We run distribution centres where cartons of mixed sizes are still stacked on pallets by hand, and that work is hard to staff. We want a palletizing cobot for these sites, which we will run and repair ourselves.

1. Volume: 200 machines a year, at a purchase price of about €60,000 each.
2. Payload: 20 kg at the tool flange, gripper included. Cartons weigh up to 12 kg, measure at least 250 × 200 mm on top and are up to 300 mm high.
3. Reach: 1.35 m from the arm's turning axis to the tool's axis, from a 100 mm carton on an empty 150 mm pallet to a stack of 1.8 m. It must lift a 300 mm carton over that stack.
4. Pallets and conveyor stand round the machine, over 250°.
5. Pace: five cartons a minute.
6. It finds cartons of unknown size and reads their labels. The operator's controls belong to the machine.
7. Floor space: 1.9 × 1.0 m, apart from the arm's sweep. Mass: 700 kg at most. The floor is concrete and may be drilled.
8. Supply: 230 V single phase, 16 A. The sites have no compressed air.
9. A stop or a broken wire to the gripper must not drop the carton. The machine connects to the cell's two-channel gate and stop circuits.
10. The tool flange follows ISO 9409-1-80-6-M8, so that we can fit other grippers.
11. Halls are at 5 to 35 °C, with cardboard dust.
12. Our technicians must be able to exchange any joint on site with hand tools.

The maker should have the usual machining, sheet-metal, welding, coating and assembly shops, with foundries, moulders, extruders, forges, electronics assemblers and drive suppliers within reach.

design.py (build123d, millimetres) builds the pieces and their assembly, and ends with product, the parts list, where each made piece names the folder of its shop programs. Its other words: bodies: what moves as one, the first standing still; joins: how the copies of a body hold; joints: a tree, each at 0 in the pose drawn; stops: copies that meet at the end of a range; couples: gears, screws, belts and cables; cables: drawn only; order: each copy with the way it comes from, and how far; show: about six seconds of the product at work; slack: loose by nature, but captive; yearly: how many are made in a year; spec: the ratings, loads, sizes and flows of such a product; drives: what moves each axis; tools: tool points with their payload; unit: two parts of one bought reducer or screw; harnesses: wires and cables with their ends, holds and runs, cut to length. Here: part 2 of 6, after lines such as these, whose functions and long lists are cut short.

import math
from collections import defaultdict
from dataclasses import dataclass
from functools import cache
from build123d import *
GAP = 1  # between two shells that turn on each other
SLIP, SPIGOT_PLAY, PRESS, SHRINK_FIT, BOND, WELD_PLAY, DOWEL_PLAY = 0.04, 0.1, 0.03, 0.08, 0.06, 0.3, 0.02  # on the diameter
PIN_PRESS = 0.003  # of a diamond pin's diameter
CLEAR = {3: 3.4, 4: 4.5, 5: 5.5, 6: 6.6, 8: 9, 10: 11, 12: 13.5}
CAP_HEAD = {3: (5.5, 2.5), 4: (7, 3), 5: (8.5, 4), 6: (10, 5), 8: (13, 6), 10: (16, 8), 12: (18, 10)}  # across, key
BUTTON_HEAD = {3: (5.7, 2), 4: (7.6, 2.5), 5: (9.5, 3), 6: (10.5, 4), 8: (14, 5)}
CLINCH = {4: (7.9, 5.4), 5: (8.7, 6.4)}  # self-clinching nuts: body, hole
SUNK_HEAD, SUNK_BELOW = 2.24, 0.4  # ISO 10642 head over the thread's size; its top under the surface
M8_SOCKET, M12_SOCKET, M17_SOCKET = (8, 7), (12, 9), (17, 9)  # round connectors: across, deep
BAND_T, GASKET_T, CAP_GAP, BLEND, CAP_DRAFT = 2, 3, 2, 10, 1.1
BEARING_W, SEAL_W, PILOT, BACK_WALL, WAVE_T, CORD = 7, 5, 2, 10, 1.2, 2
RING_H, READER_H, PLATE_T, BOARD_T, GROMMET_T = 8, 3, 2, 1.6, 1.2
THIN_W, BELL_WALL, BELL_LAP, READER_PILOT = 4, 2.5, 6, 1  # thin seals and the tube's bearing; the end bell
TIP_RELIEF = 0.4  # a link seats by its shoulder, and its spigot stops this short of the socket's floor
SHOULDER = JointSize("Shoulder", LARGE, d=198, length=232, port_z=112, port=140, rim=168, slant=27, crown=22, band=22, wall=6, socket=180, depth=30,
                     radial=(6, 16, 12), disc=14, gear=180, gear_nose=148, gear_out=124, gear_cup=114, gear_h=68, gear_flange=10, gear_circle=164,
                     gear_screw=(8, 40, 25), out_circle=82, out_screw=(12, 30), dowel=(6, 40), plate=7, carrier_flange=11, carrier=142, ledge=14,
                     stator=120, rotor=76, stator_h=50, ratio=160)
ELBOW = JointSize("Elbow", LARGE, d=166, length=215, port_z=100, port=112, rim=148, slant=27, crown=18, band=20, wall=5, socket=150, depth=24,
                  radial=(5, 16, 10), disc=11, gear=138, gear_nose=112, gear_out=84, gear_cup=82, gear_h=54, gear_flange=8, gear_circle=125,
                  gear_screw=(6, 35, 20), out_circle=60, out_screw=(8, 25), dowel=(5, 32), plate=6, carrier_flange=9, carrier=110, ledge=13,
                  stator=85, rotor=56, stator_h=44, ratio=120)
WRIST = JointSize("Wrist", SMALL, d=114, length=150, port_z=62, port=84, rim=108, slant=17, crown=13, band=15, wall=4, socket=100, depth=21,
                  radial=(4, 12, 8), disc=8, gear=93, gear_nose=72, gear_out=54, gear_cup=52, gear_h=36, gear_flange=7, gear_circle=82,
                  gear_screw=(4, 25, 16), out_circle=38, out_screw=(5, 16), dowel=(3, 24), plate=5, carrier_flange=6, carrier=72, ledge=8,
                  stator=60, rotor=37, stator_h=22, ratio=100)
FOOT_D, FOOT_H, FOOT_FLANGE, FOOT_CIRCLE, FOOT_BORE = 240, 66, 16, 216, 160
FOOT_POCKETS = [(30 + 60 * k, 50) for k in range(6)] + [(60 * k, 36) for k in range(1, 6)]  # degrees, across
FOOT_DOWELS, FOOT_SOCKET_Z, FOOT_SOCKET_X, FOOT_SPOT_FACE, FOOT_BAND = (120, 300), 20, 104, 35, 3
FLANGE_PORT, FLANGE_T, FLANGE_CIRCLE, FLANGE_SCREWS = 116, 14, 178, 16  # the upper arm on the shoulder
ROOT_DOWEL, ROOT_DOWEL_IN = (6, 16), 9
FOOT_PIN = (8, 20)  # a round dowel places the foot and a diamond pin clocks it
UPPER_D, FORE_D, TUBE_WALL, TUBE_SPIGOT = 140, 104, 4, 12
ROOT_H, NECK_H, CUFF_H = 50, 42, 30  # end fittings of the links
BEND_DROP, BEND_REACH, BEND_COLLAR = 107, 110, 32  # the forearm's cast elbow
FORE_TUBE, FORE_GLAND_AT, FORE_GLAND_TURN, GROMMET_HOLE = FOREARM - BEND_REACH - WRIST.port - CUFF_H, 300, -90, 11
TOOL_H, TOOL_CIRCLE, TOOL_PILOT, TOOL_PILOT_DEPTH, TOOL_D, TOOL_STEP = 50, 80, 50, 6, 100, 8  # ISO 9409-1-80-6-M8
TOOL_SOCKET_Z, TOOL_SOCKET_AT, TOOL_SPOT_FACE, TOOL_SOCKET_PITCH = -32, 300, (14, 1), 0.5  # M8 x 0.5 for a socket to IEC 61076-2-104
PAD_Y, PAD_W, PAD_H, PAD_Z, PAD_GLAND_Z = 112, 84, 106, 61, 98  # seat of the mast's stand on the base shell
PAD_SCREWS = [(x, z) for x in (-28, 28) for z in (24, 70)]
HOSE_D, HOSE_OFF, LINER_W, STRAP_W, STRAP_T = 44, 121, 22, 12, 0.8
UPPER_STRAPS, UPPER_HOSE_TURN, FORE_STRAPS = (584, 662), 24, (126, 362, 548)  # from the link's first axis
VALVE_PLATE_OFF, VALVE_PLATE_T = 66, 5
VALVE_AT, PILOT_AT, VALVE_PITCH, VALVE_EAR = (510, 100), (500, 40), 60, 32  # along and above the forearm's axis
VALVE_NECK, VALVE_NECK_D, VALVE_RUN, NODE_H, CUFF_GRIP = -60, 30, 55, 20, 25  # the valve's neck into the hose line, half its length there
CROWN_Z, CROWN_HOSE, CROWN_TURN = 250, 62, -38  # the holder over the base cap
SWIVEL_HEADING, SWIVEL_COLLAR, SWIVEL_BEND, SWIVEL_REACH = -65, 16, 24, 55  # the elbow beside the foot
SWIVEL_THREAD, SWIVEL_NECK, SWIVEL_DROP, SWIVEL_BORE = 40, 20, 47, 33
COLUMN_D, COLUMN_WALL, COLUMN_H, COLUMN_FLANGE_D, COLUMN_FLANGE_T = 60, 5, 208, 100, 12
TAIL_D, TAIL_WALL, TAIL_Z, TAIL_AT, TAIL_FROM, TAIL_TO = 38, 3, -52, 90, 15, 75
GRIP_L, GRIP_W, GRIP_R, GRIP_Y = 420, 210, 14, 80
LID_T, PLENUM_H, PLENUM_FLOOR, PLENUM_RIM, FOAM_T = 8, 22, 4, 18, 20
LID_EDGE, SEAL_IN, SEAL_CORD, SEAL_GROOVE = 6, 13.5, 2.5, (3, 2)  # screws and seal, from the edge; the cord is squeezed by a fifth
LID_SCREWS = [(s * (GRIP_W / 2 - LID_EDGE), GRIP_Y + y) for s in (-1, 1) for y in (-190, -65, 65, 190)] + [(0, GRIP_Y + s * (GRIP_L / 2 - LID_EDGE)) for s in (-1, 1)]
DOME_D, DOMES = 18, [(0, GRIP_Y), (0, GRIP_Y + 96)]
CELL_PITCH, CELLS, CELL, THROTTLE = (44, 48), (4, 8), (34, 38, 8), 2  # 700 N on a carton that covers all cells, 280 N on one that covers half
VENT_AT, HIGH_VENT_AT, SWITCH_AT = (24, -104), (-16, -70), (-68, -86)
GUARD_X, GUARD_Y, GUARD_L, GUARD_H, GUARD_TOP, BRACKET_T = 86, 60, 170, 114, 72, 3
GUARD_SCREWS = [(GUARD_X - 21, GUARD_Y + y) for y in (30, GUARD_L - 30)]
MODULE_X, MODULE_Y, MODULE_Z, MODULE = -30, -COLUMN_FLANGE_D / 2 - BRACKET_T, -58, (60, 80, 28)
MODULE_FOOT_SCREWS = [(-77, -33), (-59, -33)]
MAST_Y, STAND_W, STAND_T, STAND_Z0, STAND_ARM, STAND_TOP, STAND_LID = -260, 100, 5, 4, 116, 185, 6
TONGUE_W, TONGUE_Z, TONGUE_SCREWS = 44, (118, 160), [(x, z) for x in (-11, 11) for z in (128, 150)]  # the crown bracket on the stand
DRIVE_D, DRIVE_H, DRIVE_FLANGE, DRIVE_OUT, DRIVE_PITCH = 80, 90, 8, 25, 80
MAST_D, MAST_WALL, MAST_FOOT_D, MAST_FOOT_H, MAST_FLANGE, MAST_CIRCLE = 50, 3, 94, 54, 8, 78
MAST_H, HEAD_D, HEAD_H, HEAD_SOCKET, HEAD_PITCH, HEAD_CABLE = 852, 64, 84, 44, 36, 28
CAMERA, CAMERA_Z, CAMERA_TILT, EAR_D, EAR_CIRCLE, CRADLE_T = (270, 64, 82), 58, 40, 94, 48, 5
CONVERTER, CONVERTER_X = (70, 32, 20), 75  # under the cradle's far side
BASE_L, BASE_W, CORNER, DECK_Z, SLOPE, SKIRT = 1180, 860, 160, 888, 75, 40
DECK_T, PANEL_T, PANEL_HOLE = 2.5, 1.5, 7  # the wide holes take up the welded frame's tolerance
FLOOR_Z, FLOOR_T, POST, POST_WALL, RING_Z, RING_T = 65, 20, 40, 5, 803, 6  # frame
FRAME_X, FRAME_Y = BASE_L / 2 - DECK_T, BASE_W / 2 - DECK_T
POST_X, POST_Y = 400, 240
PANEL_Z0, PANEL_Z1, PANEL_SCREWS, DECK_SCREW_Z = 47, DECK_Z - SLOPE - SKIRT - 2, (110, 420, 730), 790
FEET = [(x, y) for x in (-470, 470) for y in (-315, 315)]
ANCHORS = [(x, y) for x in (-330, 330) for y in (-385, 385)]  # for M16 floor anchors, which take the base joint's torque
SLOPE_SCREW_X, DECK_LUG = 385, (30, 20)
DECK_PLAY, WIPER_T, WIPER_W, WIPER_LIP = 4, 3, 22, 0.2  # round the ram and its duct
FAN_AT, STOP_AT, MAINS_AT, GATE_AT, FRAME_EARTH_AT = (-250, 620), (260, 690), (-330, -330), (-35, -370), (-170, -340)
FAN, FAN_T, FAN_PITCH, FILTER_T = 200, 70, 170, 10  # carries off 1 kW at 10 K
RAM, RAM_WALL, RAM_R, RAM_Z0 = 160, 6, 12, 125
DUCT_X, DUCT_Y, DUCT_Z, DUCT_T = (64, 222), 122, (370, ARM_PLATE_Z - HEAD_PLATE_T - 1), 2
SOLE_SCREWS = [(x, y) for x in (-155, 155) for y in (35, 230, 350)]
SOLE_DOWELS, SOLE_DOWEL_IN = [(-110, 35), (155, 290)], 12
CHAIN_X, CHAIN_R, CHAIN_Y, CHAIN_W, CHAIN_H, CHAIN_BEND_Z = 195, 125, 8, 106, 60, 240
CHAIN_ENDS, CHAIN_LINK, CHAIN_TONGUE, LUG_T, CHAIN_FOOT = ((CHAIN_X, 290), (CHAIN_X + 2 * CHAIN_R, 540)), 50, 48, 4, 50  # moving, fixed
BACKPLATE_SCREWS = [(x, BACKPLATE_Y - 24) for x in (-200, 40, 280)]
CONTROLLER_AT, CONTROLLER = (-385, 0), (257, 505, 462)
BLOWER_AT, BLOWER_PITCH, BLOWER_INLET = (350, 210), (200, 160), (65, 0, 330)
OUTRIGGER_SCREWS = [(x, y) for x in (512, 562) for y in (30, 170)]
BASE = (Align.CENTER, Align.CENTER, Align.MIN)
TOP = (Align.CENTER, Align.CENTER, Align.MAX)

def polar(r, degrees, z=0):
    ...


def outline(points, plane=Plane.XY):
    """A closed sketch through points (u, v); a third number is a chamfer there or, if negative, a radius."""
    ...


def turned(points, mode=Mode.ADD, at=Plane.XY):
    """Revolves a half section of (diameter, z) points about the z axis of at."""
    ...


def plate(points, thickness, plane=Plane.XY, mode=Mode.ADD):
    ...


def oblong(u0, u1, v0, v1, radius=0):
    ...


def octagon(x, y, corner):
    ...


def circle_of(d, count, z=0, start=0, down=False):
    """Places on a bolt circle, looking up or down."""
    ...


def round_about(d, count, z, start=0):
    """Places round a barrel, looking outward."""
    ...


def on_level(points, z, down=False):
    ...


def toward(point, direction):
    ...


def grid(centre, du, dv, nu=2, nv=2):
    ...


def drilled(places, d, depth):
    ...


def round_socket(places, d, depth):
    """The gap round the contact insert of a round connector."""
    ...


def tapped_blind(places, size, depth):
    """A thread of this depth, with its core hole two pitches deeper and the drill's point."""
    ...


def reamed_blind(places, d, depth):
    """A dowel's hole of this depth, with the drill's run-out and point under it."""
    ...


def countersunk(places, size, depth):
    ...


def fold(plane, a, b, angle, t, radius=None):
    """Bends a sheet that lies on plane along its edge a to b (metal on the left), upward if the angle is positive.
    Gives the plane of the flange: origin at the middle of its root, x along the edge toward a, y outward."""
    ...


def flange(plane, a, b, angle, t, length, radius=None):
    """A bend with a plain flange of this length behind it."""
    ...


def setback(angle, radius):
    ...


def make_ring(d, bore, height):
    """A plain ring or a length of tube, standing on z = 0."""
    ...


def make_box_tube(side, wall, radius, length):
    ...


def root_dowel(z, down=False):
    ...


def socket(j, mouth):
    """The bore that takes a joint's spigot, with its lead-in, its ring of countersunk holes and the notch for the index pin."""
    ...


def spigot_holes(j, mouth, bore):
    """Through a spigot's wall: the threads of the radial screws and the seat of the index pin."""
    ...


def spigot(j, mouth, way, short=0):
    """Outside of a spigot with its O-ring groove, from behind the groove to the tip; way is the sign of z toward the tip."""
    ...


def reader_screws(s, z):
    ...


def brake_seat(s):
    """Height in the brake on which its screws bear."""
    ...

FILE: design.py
def make_brake_body(s):
    """Magnet, armature and pressure plate of the spring-applied brake."""
    bore, room, top = s.hub + 7, s.brake_circle - 2 * s.screw - 1, s.brake_h
    with BuildPart() as body:
        turned([(bore, 0), (s.brake, 0, 0.5), (s.brake, top, 0.5), (bore, top), (bore, top - 2), (room, top - 2), (room, top - 4.4), (bore, top - 4.4)])
        drilled(circle_of(s.brake_circle, 3, top, 60), CLEAR[s.screw], top)
        drilled(circle_of(s.brake_circle, 3, top, 60), CAP_HEAD[s.screw][0] + 0.5, top - brake_seat(s))
    return body.part


def make_brake_disc(s):
    top = s.brake_h
    with BuildPart() as disc:
        turned([(0, top / 2 + 0.1), (s.hub + 6, top / 2 + 0.1), (s.hub + 6, top - 4.3), (s.brake_circle - 2 * s.screw - 2, top - 4.3),
                (s.brake_circle - 2 * s.screw - 2, top - 2.1), (s.hub + 6, top - 2.1), (s.hub + 6, top), (0, top)])
        with BuildSketch():
            Circle(s.hub / 2 + 0.04)
            Rectangle(2 * s.hub, s.flats + 0.08, mode=Mode.INTERSECT)
        extrude(amount=top, mode=Mode.SUBTRACT)
    return disc.part


def make_motor_ring(s):
    """The motor's magnetic ring: a cup that brings its track level with the output's."""
    bore, inside = s.ring_seat, s.tube + 13
    with BuildPart() as ring:
        turned([(bore, 0, 0.4), (s.encoder, 0), (s.encoder, RING_H), (inside, RING_H), (inside, RING_H / 2), (bore, RING_H / 2)])
    return ring.part


def make_read_head(s):
    with BuildPart() as head:
        Cylinder(s.encoder / 2 + 1, READER_H + READER_PILOT, align=BASE)
        Hole(s.tube / 2 + 1)
        countersunk(reader_screws(s, 0), 3, READER_H + READER_PILOT)
    return head.part


def make_grommet(hole, bore, wall=0):
    """Its lip lies on z = 0 and its neck goes down into the hole: tight in a tube's end, or with a second lip behind a wall."""
    neck, end = hole + (0.2 if wall else 0.6), -wall - 1.5
    tip = [(bore, end), (hole - 0.5, end), (hole + 1.5, -wall), (neck, -wall)] if wall else [(bore, -5), (neck, -5)]
    with BuildPart() as grommet:
        turned([*tip, (neck, 0), (hole + 2.5, 0), (hole + 2.5, 1.5), (bore, 1.5, -1)])
    return grommet.part


def make_o_ring(j):
    with BuildPart() as ring:
        Torus((j.socket - 0.6 * CORD) / 2, CORD / 2)
    return ring.part


def make_pillar(s, length):
    """Hexagon spacer, stud below and thread above."""
    with BuildPart() as pillar:
        with BuildSketch():
            RegularPolygon(s.hexagon / 2, 6, major_radius=False, rotation=30)
        extrude(amount=length)
        Cylinder(s.screw / 2, s.screw + 2, align=TOP)
        drilled([Pos(0, 0, length)], s.screw, 2 * s.screw + 0.5)
    return pillar.part


@cache
def make_screw(standard, size, length):
    with BuildPart() as screw:
        shank = [(0, -length), (size, -length, 0.1 * size)]
        if standard == "ISO4762":
            (head, key), top = CAP_HEAD[size], size
            turned([*shank, (size, 0), (head, 0), (head, top, 0.1 * size), (0, top)])
        elif standard == "ISO7380":
            (head, key), top = BUTTON_HEAD[size], 0.55 * size
            turned([*shank, (size, 0), (head, 0), (head, top, -0.4 * size), (0, top)])
        elif standard == "ISO4026":
            key, top = size / 2, 0
            turned([*shank, (size, 0), (0, 0)])
        else:
            head, key, top = SUNK_HEAD * size, BUTTON_HEAD[size][1], 0
            turned([*shank, (size, (size - head) / 2), (head, 0), (0, 0)])
        with BuildSketch(Plane.XY.offset(top)):
            RegularPolygon(key / 2, 6, major_radius=False)
        extrude(amount=-0.4 * size, mode=Mode.SUBTRACT)
    return screw.part


def make_clinch_nut(size):
    body, shank = CLINCH[size]
    with BuildPart() as nut:
        turned([(size, -0.9), (shank, -0.9), (shank, 0), (body, 0), (body, 2), (size, 2)])
    return nut.part


def make_dowel(d, length):
    with BuildPart() as dowel:
        turned([(0, 0), (d, 0, d / 10), (d, length, d / 10), (0, length)])
    return dowel.part


def make_diamond_pin(d, length):
    """Its upper half bears only along y, so the pitch of its holes may stray along x."""
    shank = d * (1 + PIN_PRESS)
    with BuildPart() as pin:
        turned([(0, 0), (shank, 0, d / 10), (shank, length / 2), (d, length / 2), (d, length, d / 10), (0, length)])
        with BuildSketch(Plane.XY.offset(length / 2)):
            Rectangle(2 * d, 2 * d)
            Polygon((0.4 * d, 0), (0, 0.7 * d), (-0.4 * d, 0), (0, -0.7 * d), align=None, mode=Mode.SUBTRACT)
        extrude(amount=length / 2, mode=Mode.SUBTRACT)
    return pin.part


# ================================================================ foot, links, tool flange
def foot_dowels(z, down=False):
    return [Pos(polar(FOOT_CIRCLE / 2, a, z)) * Rot(180 * down, 0, 0) for a in FOOT_DOWELS]


def make_foot():
    """Stands on z = 0: a cone with pockets for its bolts, the socket for the base joint and the seat of the arm's connector."""
    j, top = SHOULDER, FOOT_H - GAP
    with BuildPart() as foot:
        turned([(FOOT_BORE, 0, 0.5), (FOOT_D, 0, 1), (FOOT_D, FOOT_FLANGE + 2), (j.port_d, top - 20), (j.port_d, top, 0.3), (FOOT_BORE, top)])
        socket(j, Plane.XY.offset(top))
        for angle, d in FOOT_POCKETS:
            drilled([Pos(polar((j.d + d) / 2 - 1, angle, top))], d, top - FOOT_FLANGE)
        drilled(circle_of(FOOT_CIRCLE, 6, FOOT_FLANGE, 30), CLEAR[10], FOOT_FLANGE)
        drilled(foot_dowels(FOOT_FLANGE), FOOT_PIN[0] + DOWEL_PLAY, FOOT_FLANGE)
        drilled(round_about(FOOT_D, 1, FOOT_SOCKET_Z), FOOT_SPOT_FACE, FOOT_D / 2 - FOOT_SOCKET_X)  # takes a 23 mm box spanner
        drilled(round_about(FOOT_D, 1, FOOT_SOCKET_Z), 20, 45)
    return foot.part


def make_upper_arm_root():
    """The flared flange that is bolted to the shoulder."""
    pilot, inside, bore = FLANGE_CIRCLE - 14 - SPIGOT_PLAY, UPPER_D - 2 * TUBE_WALL - WELD_PLAY, UPPER_D - 16
    with BuildPart() as root:
        turned([(pilot - 14, -4), (pilot, -4, 0.8), (pilot, 0), (SHOULDER.d, 0, 0.5), (SHOULDER.d, FLANGE_T, -2), (FLANGE_CIRCLE - 14, FLANGE_T),
                (UPPER_D, FLANGE_T + 16, -40), (UPPER_D, ROOT_H), (inside, ROOT_H), (inside, ROOT_H + TUBE_SPIGOT, 1), (bore, ROOT_H + TUBE_SPIGOT, 0.5), (bore, FLANGE_T + 12)])
        drilled(circle_of(FLANGE_CIRCLE, FLANGE_SCREWS, FLANGE_T), CLEAR[6], FLANGE_T)
        drilled(circle_of(FLANGE_CIRCLE, FLANGE_SCREWS, FLANGE_T), 11, 5)
        reamed_blind(root_dowel(0, True), ROOT_DOWEL[0] + DOWEL_PLAY, ROOT_DOWEL[1] - ROOT_DOWEL_IN + 1)
    return root.part


def link_mouth(height):
    """The mouth of the socket that a link's end stands in."""
    return Pos(0, 0, height) * Rot(180, 0, 0)


def make_link_end(j, tube_d, height, stock=0):
    """Flares from a link's tube (z = 0) to the port of joint j, and ends in the spigot for that port. It is welded on with stock:
    spigot, shoulder and holes are then cut true to the link's other end."""
    inside, tip, d = tube_d - 2 * TUBE_WALL - WELD_PLAY, height + j.depth - TIP_RELIEF + stock, j.socket - SPIGOT_PLAY + 2 * stock
    bore = min(tube_d - 16, j.port_d - 2 * j.radial[1] - 2)
    with BuildPart() as end:
        turned([(bore, -TUBE_SPIGOT, 0.5), (inside, -TUBE_SPIGOT, 1), (inside, 0), (tube_d, 0), (tube_d, 6, -30), (j.port_d, height - 6, -30), (j.port_d, height + stock),
                (d, height + stock), *([(d, tip)] if stock else spigot(j, height, 1, TIP_RELIEF)), (bore, tip, 1 + stock)])
        if not stock:
            spigot_holes(j, link_mouth(height), bore)
    return end.part


def elbow_body(inset=0, count=5):
    """The forearm's elbow between its collar and its tube: circles that fan out round the inside of the bend and narrow as they go."""
    big, small, drop = ELBOW.port_d / 2, FORE_D / 2, BEND_DROP - BEND_COLLAR
    with BuildPart() as body:
        for k in range(count):
            turn = math.radians(90 * k / (count - 1))
            near, far = (Vector(BEND_REACH - (BEND_REACH + s * big) * math.cos(turn), 0, -BEND_COLLAR - (drop + s * small) * math.sin(turn)) for s in (-1, 1))
            across = (near - far).normalized()
            with BuildSketch(Plane((near + far) / 2, across, across.cross(Vector(0, 1, 0)))):
                Circle((near - far).length / 2 - inset)
        loft()
    return body.part


ELBOW_END = Plane((BEND_REACH, 0, -BEND_DROP), (0, 0, 1), (1, 0, 0))
ELBOW_WALL = 6


def elbow_room(past=1):
    """The cored room of the forearm's elbow"""
    j, bore, wide = ELBOW, FORE_D - 18, ELBOW.port_d - 2 * ELBOW_WALL
    with BuildPart() as room:
        add(elbow_body(ELBOW_WALL))
        turned([(0, -BEND_COLLAR), (wide, -BEND_COLLAR), (j.socket - 8, j.flange_z - 3), (j.socket - 8, j.flange_z + 2), (j.socket - 4, j.flange_z + 4), (j.socket - 4, past), (0, past)])
        turned([(0, 0), (FORE_D - 2 * ELBOW_WALL, 0), (bore, 0.5), (bore, TUBE_SPIGOT + past), (0, TUBE_SPIGOT + past)], at=ELBOW_END)
        turned([(FORE_D + 8, -22), (bore, -5), (bore, 1), (FORE_D + 8, 1)], Mode.SUBTRACT, ELBOW_END)
    return room.part


def make_forearm_elbow():
    inside = FORE_D - 2 * TUBE_WALL - WELD_PLAY
    with BuildPart() as elbow:
        add(elbow_body())
        turned([(0, -BEND_COLLAR), (ELBOW.port_d, -BEND_COLLAR), (ELBOW.port_d, -GAP), (0, -GAP)])
        turned([(0, 0), (inside, 0), (inside, TUBE_SPIGOT, 1), (0, TUBE_SPIGOT)], at=ELBOW_END)
        add(elbow_room(), mode=Mode.SUBTRACT)
        socket(ELBOW, Plane.XY.offset(-GAP))
    return elbow.part


def make_forearm_tube():
    with BuildPart() as tube:
        add(make_ring(FORE_D, FORE_D - 2 * TUBE_WALL, FORE_TUBE))
        drilled(round_about(FORE_D, 1, FORE_GLAND_AT - BEND_REACH, FORE_GLAND_TURN), GROMMET_HOLE, 2 * TUBE_WALL)
    return tube.part


def make_tool_flange():
    """Its face is ISO 9409-1-80-6-M8."""
    j, room = WRIST, 62
    with BuildPart() as tool:
        turned([(0, TOOL_PILOT_DEPTH - TOOL_H), (TOOL_PILOT, TOOL_PILOT_DEPTH - TOOL_H), (TOOL_PILOT, -TOOL_H, 0.5), (TOOL_D, -TOOL_H, 1.5), (TOOL_D, TOOL_STEP - TOOL_H), (j.port_d, TOOL_STEP - TOOL_H, 0.5), (j.port_d, -GAP, 0.3), (room, -GAP),
                (room, 8 - TOOL_H), (0, 8 - TOOL_H)])
        socket(j, Plane.XY.offset(-GAP))
        tapped_blind(circle_of(TOOL_CIRCLE, 6, -TOOL_H, 30, True), 8, 16)
        reamed_blind(circle_of(TOOL_CIRCLE, 1, -TOOL_H, down=True), 8, 12)
        drilled(round_about(j.port_d, 1, TOOL_SOCKET_Z, TOOL_SOCKET_AT), *TOOL_SPOT_FACE)
        drilled(round_about(j.port_d, 1, TOOL_SOCKET_Z, TOOL_SOCKET_AT), 8, (j.port_d - room) / 2 + 1)
    return tool.part


def make_fitting(thread, thread_l, hexagon, body_d, body_l, bore=0):
    """A panel socket or cable gland: thread below z = 0, hexagon and barrel above."""
    with BuildPart() as fitting:
        turned([(bore, -thread_l), (thread, -thread_l), (thread, 0), (body_d, 0), (body_d, body_l, 1), (bore, body_l)] if body_d != thread else
               [(bore, -thread_l), (thread, -thread_l), (thread, body_l, 0.5), (bore, body_l)])
        with BuildSketch():
            RegularPolygon(hexagon / 2, 6, major_radius=False)
            Circle(thread / 2 - 0.5, mode=Mode.SUBTRACT)
        extrude(amount=3.5)
    return fitting.part


def make_arm_plug():
    """Angled M23 plug: the coupling nut goes over the socket along z, the cable leaves along y."""
    with BuildPart() as plug:
        turned([(23, 0), (27, 0, 1), (27, 18), (24, 18), (24, 50, -6), (0, 50), (0, 10), (23, 10)])
        turned([(0, 0), (20, 0), (20, 34), (14, 42), (0, 42)], at=Plane((0, 0, 36), (1, 0, 0), (0, 1, 0)))
    return plug.part


# ================================================================ hose holders and the valve on the forearm
def make_strap(tube_d):
    """A band clamp over its liner, with the housing and the head of its worm."""
    under = tube_d / 2 + BAND_T
    with BuildPart() as strap:
        turned(oblong(2 * under, 2 * (under + STRAP_T), -STRAP_W / 2, STRAP_W / 2))
        plate(oblong(under + 0.1, under + 9, -5, 5, 3), 22, Plane.XZ.offset(-11))
        with BuildSketch(Plane.XZ.offset(11)):
            with Locations((under + 4.8, 0)):
                RegularPolygon(3.5, 6, major_radius=False, rotation=30)
        extrude(amount=8)
    return strap.part


def saddle(tube_d, height, width):
    """A post that stands on a strap's liner, with the slot that the strap runs through. The tube lies along z, the post along x."""
    under = tube_d / 2 + BAND_T
    plate(oblong(0, height, -width / 2, width / 2), LINER_W, Plane.XY.offset(-LINER_W / 2))
    Cylinder(under - 0.8, LINER_W, mode=Mode.SUBTRACT)
    turned(oblong(2 * under, 2 * (under + STRAP_T) + 0.4, -STRAP_W / 2 - 0.2, STRAP_W / 2 + 0.2), Mode.SUBTRACT)


def hose_ring(centre):
    """The hinged ring of a hose holder, with its two rims and its latch."""
    d, half = HOSE_D + 14, 17
    with Locations((centre + d / 2 + 1, 0, 0)):
        Box(8, 20, 22)
    turned([(0, -half), (d + 6, -half, 1), (d + 6, 5 - half), (d, 5 - half), (d, half - 5), (d + 6, half - 5), (d + 6, half, 1), (0, half)], at=Plane((centre, 0, 0)))
    turned([(0, -half), (HOSE_D + 8, -half), (HOSE_D + 1, -6), (HOSE_D + 1, 6), (HOSE_D + 8, half), (0, half)], Mode.SUBTRACT, Plane((centre, 0, 0)))


def make_hose_holder(tube_d):
    with BuildPart() as holder:
        saddle(tube_d, HOSE_OFF, 44)
        hose_ring(HOSE_OFF)
    return holder.part


def make_hose_cuff():
    """The hose screws into it from above as far as z = 0; its worm clamp closes on the tail below."""
    d = HOSE_D + 4
    with BuildPart() as cuff:
        turned([(TAIL_D, -CUFF_GRIP), (HOSE_D, -CUFF_GRIP), (HOSE_D, -4), (d, -2), (d, 15, 0.5), (HOSE_D + 0.4, 15), (HOSE_D + 0.4, 0), (TAIL_D, 0)])
        turned(oblong(HOSE_D - 1, HOSE_D + 2 * STRAP_T, -20, STRAP_W - 20))
        plate(oblong(HOSE_D / 2, HOSE_D / 2 + 9, -19, -9, 3), 18, Plane.XZ.offset(-9))
    return cuff.part


def swivel_race(play):
    return [(42 + play, 4 + play), (42 + play, 8), (45 + play, 10), (42 + play, 12), (42 + play, SWIVEL_COLLAR - 2 + play), (SWIVEL_BORE, SWIVEL_COLLAR - 2 + play)]


def make_hose_swivel():
    """The swivel's fixed part: a bulkhead through the head plate (z = 0), with a hose tail below"""
    with BuildPart() as swivel:
        turned([(SWIVEL_BORE, -SWIVEL_DROP), (TAIL_D, -SWIVEL_DROP, 1), (TAIL_D, -SWIVEL_NECK), (SWIVEL_THREAD, -SWIVEL_NECK), (SWIVEL_THREAD, 0), (52, 0), (52, 4), *swivel_race(0)])
    return swivel.part


SWIVEL_TAIL = Plane((0, 0, SWIVEL_COLLAR + SWIVEL_BEND), (0, 1, 0), (1, 0, 0))


def make_swivel_elbow():
    """Turns after the hose and lets it off level, so that the mast's stand and the shoulder pass over it."""
    with BuildPart() as elbow:
        turned([*swivel_race(0.1), (SWIVEL_BORE, SWIVEL_COLLAR), (52, SWIVEL_COLLAR, 1), (52, 4.1)])
        with BuildSketch(Plane.XY.offset(SWIVEL_COLLAR)):
            Circle(HOSE_D / 2)
            Circle(SWIVEL_BORE / 2, mode=Mode.SUBTRACT)
        revolve(axis=Axis((SWIVEL_BEND, 0, SWIVEL_COLLAR), (0, 1, 0)), revolution_arc=90)
        turned([(SWIVEL_BORE, SWIVEL_BEND), (TAIL_D, SWIVEL_BEND), (TAIL_D, SWIVEL_REACH, 1), (SWIVEL_BORE, SWIVEL_REACH)], at=SWIVEL_TAIL)
    return elbow.part


CROWN_PITCH = 76


def make_crown_holder():
    with BuildPart() as holder:
        plate([(0, -46), (5, -46), (5, -20), (CROWN_HOSE, -20), (CROWN_HOSE, 20), (5, 20), (5, 46), (0, 46)], LINER_W, Plane.XY.offset(-LINER_W / 2))
        hose_ring(CROWN_HOSE)
        drilled([Pos(5, s * CROWN_PITCH / 2) * Rot(0, 90, 0) for s in (-1, 1)], CLEAR[5], 5)
    return holder.part


SADDLE_HOLES = [Pos(VALVE_PLATE_OFF, y) * Rot(0, 90, 0) for y in (-14, 14)]


def make_valve_saddle():
    with BuildPart() as block:
        saddle(FORE_D, VALVE_PLATE_OFF, 44)
        drilled(SADDLE_HOLES, 5, 9)
    return block.part


def make_valve_plate():
    """x runs along the forearm from the elbow, y up from its axis."""
    first, last, neck, half = FORE_STRAPS[1] - 14, FORE_STRAPS[2] + 14, VALVE_AT[0] + VALVE_NECK, VALVE_NECK_D / 2 + 1.5
    with BuildPart() as sheet:
        plate([(first, -24, -4), (first + 28, -24, -4), (first + 28, 62, -6), (last - 122, 62, -6), (last - 122, 12, -4), (last - 28, 12, -4), (last - 28, -24, -4), (last, -24, -4),
               (last, 118, -6), (first - 90, 118, -6), (first - 90, 76, -6), (first, 62, -6)], VALVE_PLATE_T)
        plate(oblong(neck - half, neck + half, VALVE_AT[1] - 13, 140, 6), VALVE_PLATE_T, mode=Mode.SUBTRACT)  # for the valve's neck
        drilled(on_level([(x, p.position.Y) for x in FORE_STRAPS[1:] for p in SADDLE_HOLES], VALVE_PLATE_T), CLEAR[5], VALVE_PLATE_T)
        drilled(on_level([*grid((VALVE_AT[0], VALVE_AT[1] - VALVE_EAR), VALVE_PITCH, 0, 2, 1), *grid(PILOT_AT, VALVE_PITCH, 0, 2, 1)], VALVE_PLATE_T), 4, VALVE_PLATE_T)
    return sheet.part


VALVE_AXIS = Plane((0, 0, 26), (0, 1, 0), (1, 0, 0))
VALVE_LINE = Plane((VALVE_NECK, VALVE_AT[1] - HOSE_OFF, -VALVE_PLATE_OFF - VALVE_PLATE_T), (0, 1, 0), (1, 0, 0))  # on the hose's axis


def make_release_valve():
    """A 3/2 valve along x on its foot, with its vent open toward the wrist. At rest it joins its two hose tails, so a stop or a broken wire
    keeps the carton; switched, it shuts the blower's tail and vents the gripper's."""
    joint = VALVE_AXIS.offset(VALVE_NECK).origin
    with BuildPart() as valve:
        turned([(0, -92), (36, -92, 2), (36, -20), (46, -14), (46, 44), (38, 50), (38, 92), (29, 92), (29, 60), (0, 60)], at=VALVE_AXIS)
        for start, length in ((-60, 22), (4, 26), (62, 28)):
            with BuildSketch(VALVE_AXIS.offset(start)):
                RegularPolygon(23.5, 6, major_radius=False)
                Circle(16, mode=Mode.SUBTRACT)
            extrude(amount=length)
        turned(oblong(0, VALVE_NECK_D, 0, (VALVE_LINE.origin - joint).length), at=Plane(joint, z_dir=VALVE_LINE.origin - joint))  # behind the plate
        turned([(0, -VALVE_RUN), (TAIL_D, -VALVE_RUN, 1), (TAIL_D, -24), (HOSE_D, -24), (HOSE_D, 24), (TAIL_D, 24), (TAIL_D, VALVE_RUN, 1), (0, VALVE_RUN)], at=VALVE_LINE)
        turned(oblong(0, TAIL_D - 4, -VALVE_RUN, VALVE_RUN), Mode.SUBTRACT, VALVE_LINE)
        plate(oblong(-38, 38, -12, VALVE_EAR + 6), 5)
        drilled(on_level(grid((0, VALVE_EAR), VALVE_PITCH, 0, 2, 1), 5), CLEAR[4], 5)
    return valve.part


def make_valve_actuator():
    """The black actuator of the release valve, in the valve's frame."""
    with BuildPart() as actuator:
        turned([(0, -92), (42, -92, 3), (42, -196, 3), (28, -196), (28, -226, 2), (0, -226)], at=VALVE_AXIS)
    return actuator.part


NODE_SOCKETS = [toward((-46, y, NODE_H / 2), (-1, 0, 0)) for y in (-8, 8)]


def make_valve_node():
    """Fieldbus node that switches the release valve."""
    with BuildPart() as node:
        plate(oblong(-46, 46, -18, 18, 3), NODE_H)
        plate(oblong(-18, 18, -11, 11, 2), 3, Plane.XY.offset(NODE_H))
        drilled(on_level(grid((0, 0), VALVE_PITCH, 0, 2, 1), NODE_H), CLEAR[4], NODE_H)
        round_socket(NODE_SOCKETS, *M8_SOCKET)
    return node.part


# ================================================================ gripper
COLUMN_SCREWS = [tuple(polar(TOOL_CIRCLE / 2, a))[:2] for a in (-30, 30, 150, 210)]  # the hose tail leaves room for four of the flange's six


def make_column_flange(bore):
    """Its face is z = 0 with the pilot below; the upper one is closed and doweled, the lower one passes the air."""
    inside, t = COLUMN_D - 2 * COLUMN_WALL - WELD_PLAY, COLUMN_FLANGE_T
    with BuildPart() as disc:
        turned([(bore, -4), (TOOL_PILOT - SLIP, -4, 0.5), (TOOL_PILOT - SLIP, 0), (COLUMN_FLANGE_D, 0, 0.5), (COLUMN_FLANGE_D, t, 1), (inside, t), (inside, t + 6, 1), (bore, t + 6)])
        drilled(on_level(COLUMN_SCREWS, t), CLEAR[8], t)
        if not bore:
            drilled(circle_of(TOOL_CIRCLE, 1, t), 8 + DOWEL_PLAY, t)
            tapped_blind(round_about(COLUMN_FLANGE_D, 1, t / 2, 90), 5, 9)  # holds the top of the module's bracket
    return disc.part


def make_gripper_column():
    """Spacer and air duct, hanging from z = 0 at the tool flange."""
    with BuildPart() as column:
        turned(oblong(COLUMN_D - 2 * COLUMN_WALL, COLUMN_D, COLUMN_FLANGE_T - COLUMN_H, -COLUMN_FLANGE_T))
        drilled(round_about(COLUMN_D, 1, TAIL_Z, TAIL_AT), TAIL_D, COLUMN_D / 2 - 10)
    return column.part


def within_grip(inset):
    """An outline round the plenum, this far inside the suction plate's edge."""
    return oblong(inset - GRIP_W / 2, GRIP_W / 2 - inset, GRIP_Y - GRIP_L / 2 + inset, GRIP_Y + GRIP_L / 2 - inset, 10 + PLENUM_RIM - inset)


GRIP_OUTLINE = oblong(-GRIP_W / 2, GRIP_W / 2, GRIP_Y - GRIP_L / 2, GRIP_Y + GRIP_L / 2, GRIP_R)
PLENUM = within_grip(PLENUM_RIM)


def make_gripper_lid():
    with BuildPart() as lid:
        plate(GRIP_OUTLINE, LID_T)
        drilled([Pos(0, 0, LID_T)], TOOL_PILOT + 0.5, LID_T)
        drilled(on_level(COLUMN_SCREWS, LID_T), 8, LID_T)
        drilled(on_level(LID_SCREWS, LID_T), CLEAR[5], LID_T)
        drilled(on_level(GUARD_SCREWS + MODULE_FOOT_SCREWS, LID_T), 5, LID_T)
        drilled(on_level([VENT_AT, HIGH_VENT_AT], LID_T), 16, LID_T)
        drilled(on_level([SWITCH_AT], LID_T), 10, LID_T)
    return lid.part


def make_gripper_seal():
    """An O-ring as it lies in its groove"""
    path = outline(within_grip(SEAL_IN)).face().outer_wire()
    with BuildPart() as seal:
        with BuildSketch(Plane(path @ 0, z_dir=path % 0)):
            Circle(SEAL_CORD / 2)
        sweep(path=path)
    return seal.part


def make_suction_plate():
    """A tray with a throttle hole over each cell of the foam, and two domes that keep the vacuum from drawing it in."""
    with BuildPart() as tray:
        plate(GRIP_OUTLINE, PLENUM_H)
        for inset, mode in ((SEAL_IN - SEAL_GROOVE[0] / 2, Mode.SUBTRACT), (SEAL_IN + SEAL_GROOVE[0] / 2, Mode.ADD)):  # the seal's groove
            plate(within_grip(inset), SEAL_GROOVE[1], Plane.XY.offset(PLENUM_H - SEAL_GROOVE[1]), mode)
        plate(PLENUM, PLENUM_H, Plane.XY.offset(PLENUM_FLOOR), Mode.SUBTRACT)
        with Locations(*DOMES):
            Cylinder(DOME_D / 2, PLENUM_H, align=BASE)
        drilled(on_level(grid((0, GRIP_Y), *CELL_PITCH, *CELLS), PLENUM_FLOOR), THROTTLE, PLENUM_FLOOR)
        tapped_blind(on_level(LID_SCREWS, PLENUM_H), 5, 13)
    return tray.part


def make_foam_pad():
    with BuildPart() as pad:
        with BuildSketch():
            with Locations((0, GRIP_Y)):
                RectangleRounded(GRIP_W, GRIP_L, GRIP_R)
            with Locations(*grid((0, GRIP_Y), *CELL_PITCH, *CELLS)):
                RectangleRounded(*CELL, mode=Mode.SUBTRACT)
        extrude(amount=FOAM_T)
    return pad.part


def make_gripper_guard():
    """A slotted wall with a roof that keeps the hose off the lid; it stands on z = 0."""
    t = BRACKET_T
    wall = Plane((GUARD_X - t, GUARD_Y, 0), (0, 1, 0), (1, 0, 0))
    with BuildPart() as guard:
        with BuildSketch(wall):
            with Locations((GUARD_L / 2, GUARD_H / 2)):
                Rectangle(GUARD_L, GUARD_H - 4 * t)
                with GridLocations(28, 0, 5, 1):
                    SlotOverall(66, 12, rotation=90, mode=Mode.SUBTRACT)
        extrude(amount=t)
        flange(wall, (0, 2 * t), (GUARD_L, 2 * t), -90, t, 24)
        roof = flange(wall, (GUARD_L, GUARD_H - 2 * t), (0, GUARD_H - 2 * t), -90, t, GUARD_TOP)
        flange(roof, (-GUARD_L / 2, GUARD_TOP), (-GUARD_L / 2, 6), -90, t, 36)
        drilled(on_level(GUARD_SCREWS, t), CLEAR[5], t)
        drilled(on_level(GUARD_SCREWS, GUARD_H), 10, t)  # for the driver
    return guard.part


MODULE_SCREWS = grid((0, 0), 0, MODULE[1] - 14, 1, 2)


def make_module_bracket():
    """Holds the gripper's I/O module in front of the column, between the lid (z = 0) and the adapter."""
    t, middle, top = BRACKET_T, COLUMN_H + MODULE_Z, COLUMN_H - 0.5
    wall, right = Plane((0, MODULE_Y + t, 0), (1, 0, 0), (0, -1, 0)), MODULE_X + MODULE[0] / 2
    with BuildPart() as bracket:
        plate([(-86, 2 * t), (-48, 2 * t), (-48, 20), (-30, 44), (right, middle - 44), (right, middle + 30), (12, middle + 42), (12, top, -3), (-40, top, -3),
               (-62, middle + 42, -3), (-62, 44), (-86, 20)], t, wall)
        plate(oblong(-CLEAR[5] / 2, CLEAR[5] / 2, top - 10, top + 10, 2), t, wall, Mode.SUBTRACT)  # the slot takes up the welded column's length
        flange(wall, (-86, 2 * t), (-48, 2 * t), -90, t, 22)
        drilled(on_level(MODULE_FOOT_SCREWS, t), CLEAR[5], t)
        drilled([wall.location * Pos(MODULE_X + u, middle + v, t) for u, v in MODULE_SCREWS], CLINCH[4][1], t)
    return bracket.part


MODULE_SOCKETS = [toward((side * MODULE[0] / 2, y, MODULE[2] / 2), (side, 0, 0)) for side, y in ((1, 26), (-1, -28), (1, 4), (1, -18))]


def make_gripper_module():
    w, h, d = MODULE
    with BuildPart() as module:
        plate(oblong(-w / 2, w / 2, -h / 2, h / 2, 4), d)
        chamfer(module.edges().group_by(Axis.Z)[-1], 1.5)
        drilled(on_level(MODULE_SCREWS, d), CLEAR[4], d)
        drilled(on_level(MODULE_SCREWS, d), 8, 8)
        drilled(on_level(grid((-12, 0), 0, 10, 1, 4), d), 5, 1)  # lamps
        round_socket(MODULE_SOCKETS, *M8_SOCKET)
    return module.part


def make_vent_valve(height, length):
    """Brass solenoid valve with its silencer, on a nipple that screws into the lid."""
    axis, half = Plane((0, 0, height), (0, 1, 0), (1, 0, 0)), length / 2
    with BuildPart() as valve:
        turned([(0, -LID_T), (16, -LID_T), (16, 0), (21, 0), (21, 7), (15, 9), (15, height), (0, height)])
        turned([(0, -half), (25, -half, 3), (25, -20), (17, -18), (17, 18), (23, 20), (23, half, 3), (0, half)], at=axis)
        for start, width in ((-13, 26), (half - 15, 8)):
            with BuildSketch(axis.offset(start)):
                RegularPolygon(13, 6, major_radius=False)
            extrude(amount=width)
    return valve.part


def make_vacuum_switch():
    with BuildPart() as switch:
        turned([(0, -LID_T), (10, -LID_T), (10, 0), (15, 0), (15, 8), (0, 8)])
        plate(oblong(-16, 16, -13, 13, 2), 30, Plane.XY.offset(8))
        plate(oblong(-12, 12, 20, 34), 1, Plane.XZ.offset(12), Mode.SUBTRACT)  # display
    return switch.part

# ================================================================ camera mast
def lattice(centre, plane=Plane.XY):
    """Four windows that leave a cross of struts in a side of the stand."""
    for side in (-1, 1):
        plate([(centre - 26, 92 + side * 66, -4), (centre + 26, 92 + side * 66, -4), (centre, 92 + side * 12, -3)], STAND_T, plane, Mode.SUBTRACT)
        plate([(centre + side * 32, 40, -3), (centre + side * 32, 144, -3), (centre + side * 7, 92, -3)], STAND_T, plane, Mode.SUBTRACT)


def make_stand_side():
    """x runs outward from the base axis, y up."""
    near, far, top = -MAST_Y - STAND_W / 2, -MAST_Y + STAND_W / 2, STAND_TOP - STAND_LID
    with BuildPart() as side:
        plate([(PAD_Y + STAND_T, STAND_Z0), (far, STAND_Z0), (far, top), (near, top), (PAD_Y + STAND_T, STAND_ARM)], STAND_T)
        lattice(-MAST_Y)
        plate(oblong(PAD_Y + 24, near - 6, 26, 100, 8), STAND_T, mode=Mode.SUBTRACT)
    return side.part


def make_stand_end():
    half = STAND_W / 2 - STAND_T
    with BuildPart() as end:
        plate(oblong(-half, half, STAND_Z0, STAND_TOP - STAND_LID), STAND_T)
        plate(oblong(-36, 36, 16, 150, 6), STAND_T, mode=Mode.SUBTRACT)  # the driver reaches the stand's screws through it
    return end.part


CROWN_SCREWS = [tuple(polar(s * CROWN_PITCH / 2, CROWN_TURN + 90))[:2] for s in (-1, 1)]


def make_stand_root():
    """Bolted to the base shell."""
    t, wall, half, neck = STAND_T, Plane.XZ.offset(PAD_Y), STAND_W / 2 + 6, TONGUE_W / 2
    with BuildPart() as root:
        plate([(-half, STAND_Z0), (half, STAND_Z0), (half, STAND_ARM + 6), (neck, TONGUE_Z[1]), (-neck, TONGUE_Z[1]), (-half, STAND_ARM + 6)], t, wall)
        drilled([wall.location * Pos(x, z, t) for x, z in PAD_SCREWS], CLEAR[8], t)
        drilled([wall.location * Pos(0, PAD_GLAND_Z, t)], 24, t)
        drilled([wall.location * Pos(x, z, t) for x, z in TONGUE_SCREWS], 5, t)
    return root.part


def make_crown_bracket():
    """Reaches over the base cap with the first hose holder, and comes off by itself when that cap has to."""
    t, wall, neck, knee = STAND_T, Plane.XZ.offset(PAD_Y + STAND_T), TONGUE_W / 2, CROWN_Z - STAND_T
    with BuildPart() as bracket:
        plate(oblong(-neck, neck, TONGUE_Z[0], knee), t, wall)
        roof = fold(wall, (neck, knee), (-neck, knee), -90, t)
        plate([(-neck, 0), (neck, 0), (neck, 30), (36, PAD_Y), (36, PAD_Y + 42, -8), (0, PAD_Y + 42, -8), (-36, PAD_Y), (-36, PAD_Y - 42), (-neck, 30)], t, roof)
        drilled([wall.location * Pos(x, z, t) for x, z in TONGUE_SCREWS], CLEAR[5], t)
        drilled(on_level(CROWN_SCREWS, CROWN_Z + t), 5, t)
    return bracket.part


DRIVE_SCREWS = grid((0, 0), DRIVE_PITCH, DRIVE_PITCH)


def make_stand_lid():
    with BuildPart() as lid:
        plate(oblong(-STAND_W / 2 - 5, STAND_W / 2 + 5, -STAND_W / 2 - 5, STAND_W / 2 + 5, 5), STAND_LID)
        drilled([Pos(0, 0, STAND_LID)], DRIVE_D + 0.6, STAND_LID)
        drilled(on_level(DRIVE_SCREWS, STAND_LID), 5, STAND_LID)
    return lid.part


DRIVE_SOCKET, CAMERA_SOCKET = toward((0, DRIVE_D / 2 - 5, -77), (0, 1, 0)), Pos(-90, 0, CAMERA[2] / 2)


def make_camera_drive():
    """Case of the hollow rotary actuator; its flange lies on z = 0."""
    with BuildPart() as case:
        plate(oblong(-48, 48, -48, 48, 8), DRIVE_FLANGE)
        turned([(0, -DRIVE_H), (DRIVE_D - 10, -DRIVE_H, 3), (DRIVE_D - 10, -36), (DRIVE_D, -36, 1), (DRIVE_D, 0), (0, 0)])
        turned([(0, -10.1), (66.1, -10.1), (66.1, -3.9), (60.1, -3.9), (60.1, DRIVE_FLANGE), (0, DRIVE_FLANGE)], Mode.SUBTRACT)
        drilled(on_level(DRIVE_SCREWS, DRIVE_FLANGE), CLEAR[5], DRIVE_FLANGE)
        round_socket([DRIVE_SOCKET], *M17_SOCKET)
    return case.part


def make_camera_drive_output():
    with BuildPart() as table:
        turned([(0, -10), (66, -10), (66, -4), (60, -4), (60, DRIVE_FLANGE + 1), (MAST_FOOT_D + 2, DRIVE_FLANGE + 1), (MAST_FOOT_D + 2, DRIVE_OUT, 1),
                (30 - SLIP, DRIVE_OUT), (30 - SLIP, DRIVE_OUT + 3, 0.5), (0, DRIVE_OUT + 3)])
        drilled(circle_of(MAST_CIRCLE, 6, DRIVE_OUT), 5, 11)
    return table.part


MAST_POCKET_D, MAST_POCKET_CIRCLE = 32, 94


def make_mast_foot():
    """A cone with six pockets, which leave gussets between the screws."""
    with BuildPart() as foot:
        turned([(30, 0, 0.5), (MAST_FOOT_D, 0, 0.5), (MAST_FOOT_D, MAST_FLANGE + 2), (MAST_D + 10, MAST_FOOT_H), (MAST_D + WELD_PLAY, MAST_FOOT_H, 0.5),
                (MAST_D + WELD_PLAY, MAST_FLANGE), (30, MAST_FLANGE)])
        drilled(circle_of(MAST_POCKET_CIRCLE, 6, MAST_FOOT_H), MAST_POCKET_D, MAST_FOOT_H - MAST_FLANGE)
        drilled(circle_of(MAST_CIRCLE, 6, MAST_FLANGE), CLEAR[5], MAST_FLANGE)
    return foot.part


HEAD_SCREWS = grid((0, 0), HEAD_PITCH, 0, 2, 1)


def make_mast_head():
    """A sleeve over the top of the mast; its top is z = 0."""
    bore, stop = MAST_D + WELD_PLAY, HEAD_SOCKET - HEAD_H
    with BuildPart() as head:
        turned([(bore, -HEAD_H, 0.5), (HEAD_D - 4, -HEAD_H), (HEAD_D, 14 - HEAD_H), (HEAD_D, 0, 2), (0, 0), (0, -18), (40, -18), (40, stop), (bore, stop)])
        tapped_blind(on_level(HEAD_SCREWS, 0), 6, 13)
        drilled(round_about(HEAD_D, 1, -HEAD_CABLE, -90), GROMMET_HOLE, 14)
    return head.part


def camera_screws(reach):
    """Three in each end of the camera, about its own axis."""
    return [Rot(0, side * 90, 0) * p for side in (-1, 1) for p in circle_of(EAR_CIRCLE, 3, reach, 90)]


CONVERTER_HOLES, CONVERTER_SOCKET = on_level(grid((0, 0), 56, 0, 2, 1), 0), toward((-14, -CONVERTER[1] / 2, -CONVERTER[2] / 2), (0, -1, 0))


def make_camera_converter():
    """Makes the camera's 24 V and gigabit Ethernet from the arm's 48 V and single pair; it hangs from z = 0"""
    with BuildPart() as converter:
        Box(*CONVERTER, align=TOP)
        fillet(converter.edges().filter_by(Axis.Z), 3)
        drilled(CONVERTER_HOLES, 4, 8)
        round_socket([CONVERTER_SOCKET], *M8_SOCKET)
    return converter.part


def make_camera_cradle():
    t, radius = CRADLE_T, 8
    half, centre = CAMERA[0] / 2 - radius, CAMERA_Z - t - radius
    with BuildPart() as cradle:
        plate(oblong(-half, half, -28, 28), t)
        for side in (-1, 1):
            with BuildSketch(fold(Plane.XY, (side * half, -side * 28), (side * half, side * 28), 90, t, radius)):
                Rectangle(56, centre, align=(Align.CENTER, Align.MIN))
                with Locations((0, centre)):
                    Circle(EAR_D / 2)
                    Circle(14, mode=Mode.SUBTRACT)
                Rectangle(EAR_D, EAR_D, align=(Align.CENTER, Align.MAX), mode=Mode.SUBTRACT)
            extrude(amount=t)
        drilled([Pos(0, 0, CAMERA_Z) * Rot(CAMERA_TILT, 0, 0) * p for p in camera_screws(CAMERA[0] / 2 + t)], CLEAR[5], t)
        drilled(on_level(HEAD_SCREWS, t), CLEAR[6], t)
        drilled([Pos(CONVERTER_X, 0, t) * p for p in CONVERTER_HOLES], CLEAR[4], t)
    return cradle.part


def make_camera():
    """Stereo camera: two lenses 200 apart and a projector, looking along -z."""
    with BuildPart() as camera:
        Box(*CAMERA)
        fillet(camera.edges().filter_by(Axis.X), 18)
        drilled(on_level(grid((0, 0), 100, 0, 3, 1), -CAMERA[2] / 2, True), 24, 3)
        drilled(camera_screws(CAMERA[0] / 2), 5, 10)
        round_socket([CAMERA_SOCKET], *M12_SOCKET)
    return camera.part


# ================================================================ frame and covers
POSTS = [(a * POST_X, b * (FRAME_Y - POST / 2), 90 * b) for a in (-1, 1) for b in (-1, 1)] + [(a * (FRAME_X - POST / 2), b * POST_Y, 90 - 90 * a) for a in (-1, 1) for b in (-1, 1)]
CONTROLLER_SCREWS = grid(CONTROLLER_AT, 160, CONTROLLER[1] + 20)
CHAIN_POST_SCREWS = grid((CHAIN_ENDS[1][0], CHAIN_Y + CHAIN_FOOT - 4), 36, 0, 2, 1)


def make_base_plate():
    """Floor and ballast of the cabinet"""
    t = FLOOR_T
    with BuildPart() as floor:
        plate(octagon(FRAME_X - 1, FRAME_Y - 1, CORNER), t)
        drilled(on_level(FEET, t), 20, t)
        drilled(on_level(ANCHORS, t), 22, t)
        drilled(on_level([MAINS_AT, GATE_AT], t), 16, t)
        tapped_blind(on_level([FRAME_EARTH_AT], t), 5, 11)
        drilled(on_level(SOLE_SCREWS + OUTRIGGER_SCREWS, t), 12, t)
        reamed_blind(on_level(SOLE_DOWELS, t), 10, SOLE_DOWEL_IN)
        drilled(on_level(grid(BLOWER_AT, *BLOWER_PITCH) + CONTROLLER_SCREWS + BACKPLATE_SCREWS + CHAIN_POST_SCREWS, t), 8, t)
    return floor.part


def post_screws(reach, heights):
    return [Pos(reach, 0, z - FLOOR_Z) * Rot(0, 90, 0) for z in heights]


def make_post():
    """Its tapped side looks along x"""
    with BuildPart() as post:
        add(make_box_tube(POST, POST_WALL, 2 * POST_WALL, RING_Z - FLOOR_Z))
        drilled(post_screws(POST / 2, (*PANEL_SCREWS, DECK_SCREW_Z)), 5, POST_WALL)
    return post.part


def make_top_ring():
    """Ties the posts together"""
    with BuildPart() as ring:
        plate(octagon(FRAME_X - 1, FRAME_Y - 1, CORNER), RING_T)
        plate([(x, y, -20) for x, y in octagon(FRAME_X - 60, FRAME_Y - 60, CORNER - 30)], RING_T, mode=Mode.SUBTRACT)
    return ring.part


DECK_SPREAD, DECK_BACK, DECK_SEAM = math.tan(math.radians(22.5)), setback(45, 2 * DECK_T), 0.6
DECK_TOP = [Vector(p) for p in octagon(BASE_L / 2 - SLOPE - DECK_BACK, BASE_W / 2 - SLOPE - DECK_BACK, CORNER - (SLOPE + DECK_BACK) * (1 - DECK_SPREAD))]
DECK_EDGES = list(zip(DECK_TOP, DECK_TOP[1:] + DECK_TOP[:1]))


def deck_edge(plane, length, start=0):
    """A slope that widens on its way down, and its skirt."""
    near, slope = length / 2 - DECK_SEAM, SLOPE * math.sqrt(2) - 2 * DECK_BACK
    far = near + SLOPE * DECK_SPREAD
    plate([(-near, start), (near, start), (far, slope), (-far, slope)], DECK_T, plane)
    return flange(plane, (far, slope), (-far, slope), -45, DECK_T, SKIRT - DECK_BACK)


def lift_section(more=0):
    """The outline of the ram with its duct, grown by more."""
    half, x0, x1, y0, y1 = RAM / 2 + more, DUCT_X[0] - more, DUCT_X[1] + more, -RAM / 2 - DUCT_T - more, DUCT_Y + more
    corner, bend = -RAM_R - more, -2 * DUCT_T - more
    return [(-half, -half, corner), (x0, -half), (x0, y0), (x1, y0, bend), (x1, y1, bend), (x0, y1, bend), (x0, half), (-half, half, corner)]


def make_deck_wiper():
    """Self-adhesive felt under the deck, which closes the opening over the whole stroke"""
    with BuildPart() as wiper:
        plate(lift_section(WIPER_W), WIPER_T)
        plate(lift_section(-WIPER_LIP), WIPER_T, mode=Mode.SUBTRACT)
    return wiper.part


SLOPE_SCREWS = [Plane((x, s * (BASE_W - SLOPE) / 2, DECK_Z - SLOPE / 2), (s, 0, 0), (0, s, 1)).location for s in (-1, 1) for x in (-SLOPE_SCREW_X, SLOPE_SCREW_X)]


def make_deck_lug():
    """Stands on the top ring and carries the deck's slope on its tab, whose top is z = 0; y runs down the slope"""
    t, tab, (u, v) = LUG_T, Plane.XY.offset(-LUG_T), (size / 2 for size in DECK_LUG)
    leg = DECK_Z - SLOPE / 2 - (v + DECK_T + 2 * t) / math.sqrt(2) - RING_Z - RING_T
    with BuildPart() as lug:
        plate(oblong(-u, u, -v, v), t, tab)
        flange(tab, (u, v), (-u, v), -45, t, leg)
        drilled([Pos(0, 0, 0)], 5, t)
    return lug.part


def make_deck_cover():
    """The flat deck (its underside is z = 0) with its front and rear edges folded from it."""
    t = DECK_T
    with BuildPart() as deck:
        plate([(p.X, p.Y) for p in DECK_TOP], t)
        for a, b in DECK_EDGES[3::4]:
            seam = (b - a).normalized() * DECK_SEAM
            deck_edge(fold(Plane.XY, a + seam, b - seam, -45, t), (b - a).length)
        plate(lift_section(DECK_PLAY), t, mode=Mode.SUBTRACT)
        drilled([Pos(0, 0, t - DECK_Z) * p * Pos(0, 0, 1) for p in SLOPE_SCREWS], PANEL_HOLE, t + 2)
        drilled([Pos(x, y, FLOOR_Z + t - DECK_Z) * Rot(0, 0, turn) * post_screws(POST / 2 + t + 1, [DECK_SCREW_Z])[0] for x, y, turn in POSTS if turn % 180], PANEL_HOLE, t + 2)
    return deck.part


def make_deck_corner():
    """Welded in between two edges of the deck, and ground flush."""
    with BuildPart() as corner:
        deck_edge(Plane.XY, (DECK_TOP[1] - DECK_TOP[0]).length, -0.9 * DECK_T)
    return corner.part


def make_deck_end():
    with BuildPart() as end:
        skirt = deck_edge(Plane.XY, (DECK_TOP[2] - DECK_TOP[1]).length, -0.9 * DECK_T)
        drilled([skirt.location * Pos(s * POST_Y, DECK_Z - SLOPE - DECK_BACK - DECK_SCREW_Z, DECK_T) for s in (-1, 1)], PANEL_HOLE, DECK_T)
    return end.part


def vents(plane, centre, rows):
    """A field of slots"""
    with BuildSketch(plane) as slots:
        with Locations(*grid(centre, 90, 14, 3, rows)):
            SlotOverall(76, 6)
    extrude(slots.sketch, PANEL_T, mode=Mode.SUBTRACT)


def make_door(rear):
    """Front or rear panel: x as in the product at the front and reversed at the rear, y up, its inside on z = 0. The rear one takes the fan and the stop button"""
    half, t = BASE_L / 2 - CORNER - 2, PANEL_T
    with BuildPart() as door:
        plate(oblong(-half, half, PANEL_Z0, PANEL_Z1 - 2 * t), t)
        flange(Plane.XY, (POST_X - POST, PANEL_Z1 - 2 * t), (POST - POST_X, PANEL_Z1 - 2 * t), -90, t, 16)
        drilled(on_level([(s * POST_X, z) for s in (-1, 1) for z in PANEL_SCREWS], t), PANEL_HOLE, t)
        if rear:
            fan = (-FAN_AT[0], FAN_AT[1])
            with BuildSketch():
                for _, up in grid((0, 0), 0, 10, 1, 17):
                    length = round(math.sqrt((FAN / 2 - 5) ** 2 - up ** 2)) - 3
                    with Locations(*grid((fan[0], fan[1] + up), length + 6, 0, 2, 1)):
                        SlotOverall(length, 6)
            extrude(amount=t, mode=Mode.SUBTRACT)
            drilled(on_level(grid(fan, FAN_PITCH, FAN_PITCH), t), CLEAR[4], t)
            drilled(on_level([(-STOP_AT[0], STOP_AT[1])], t), 22.3, t)
        else:
            vents(Plane.XY, (0, 170), 6)
    return door.part
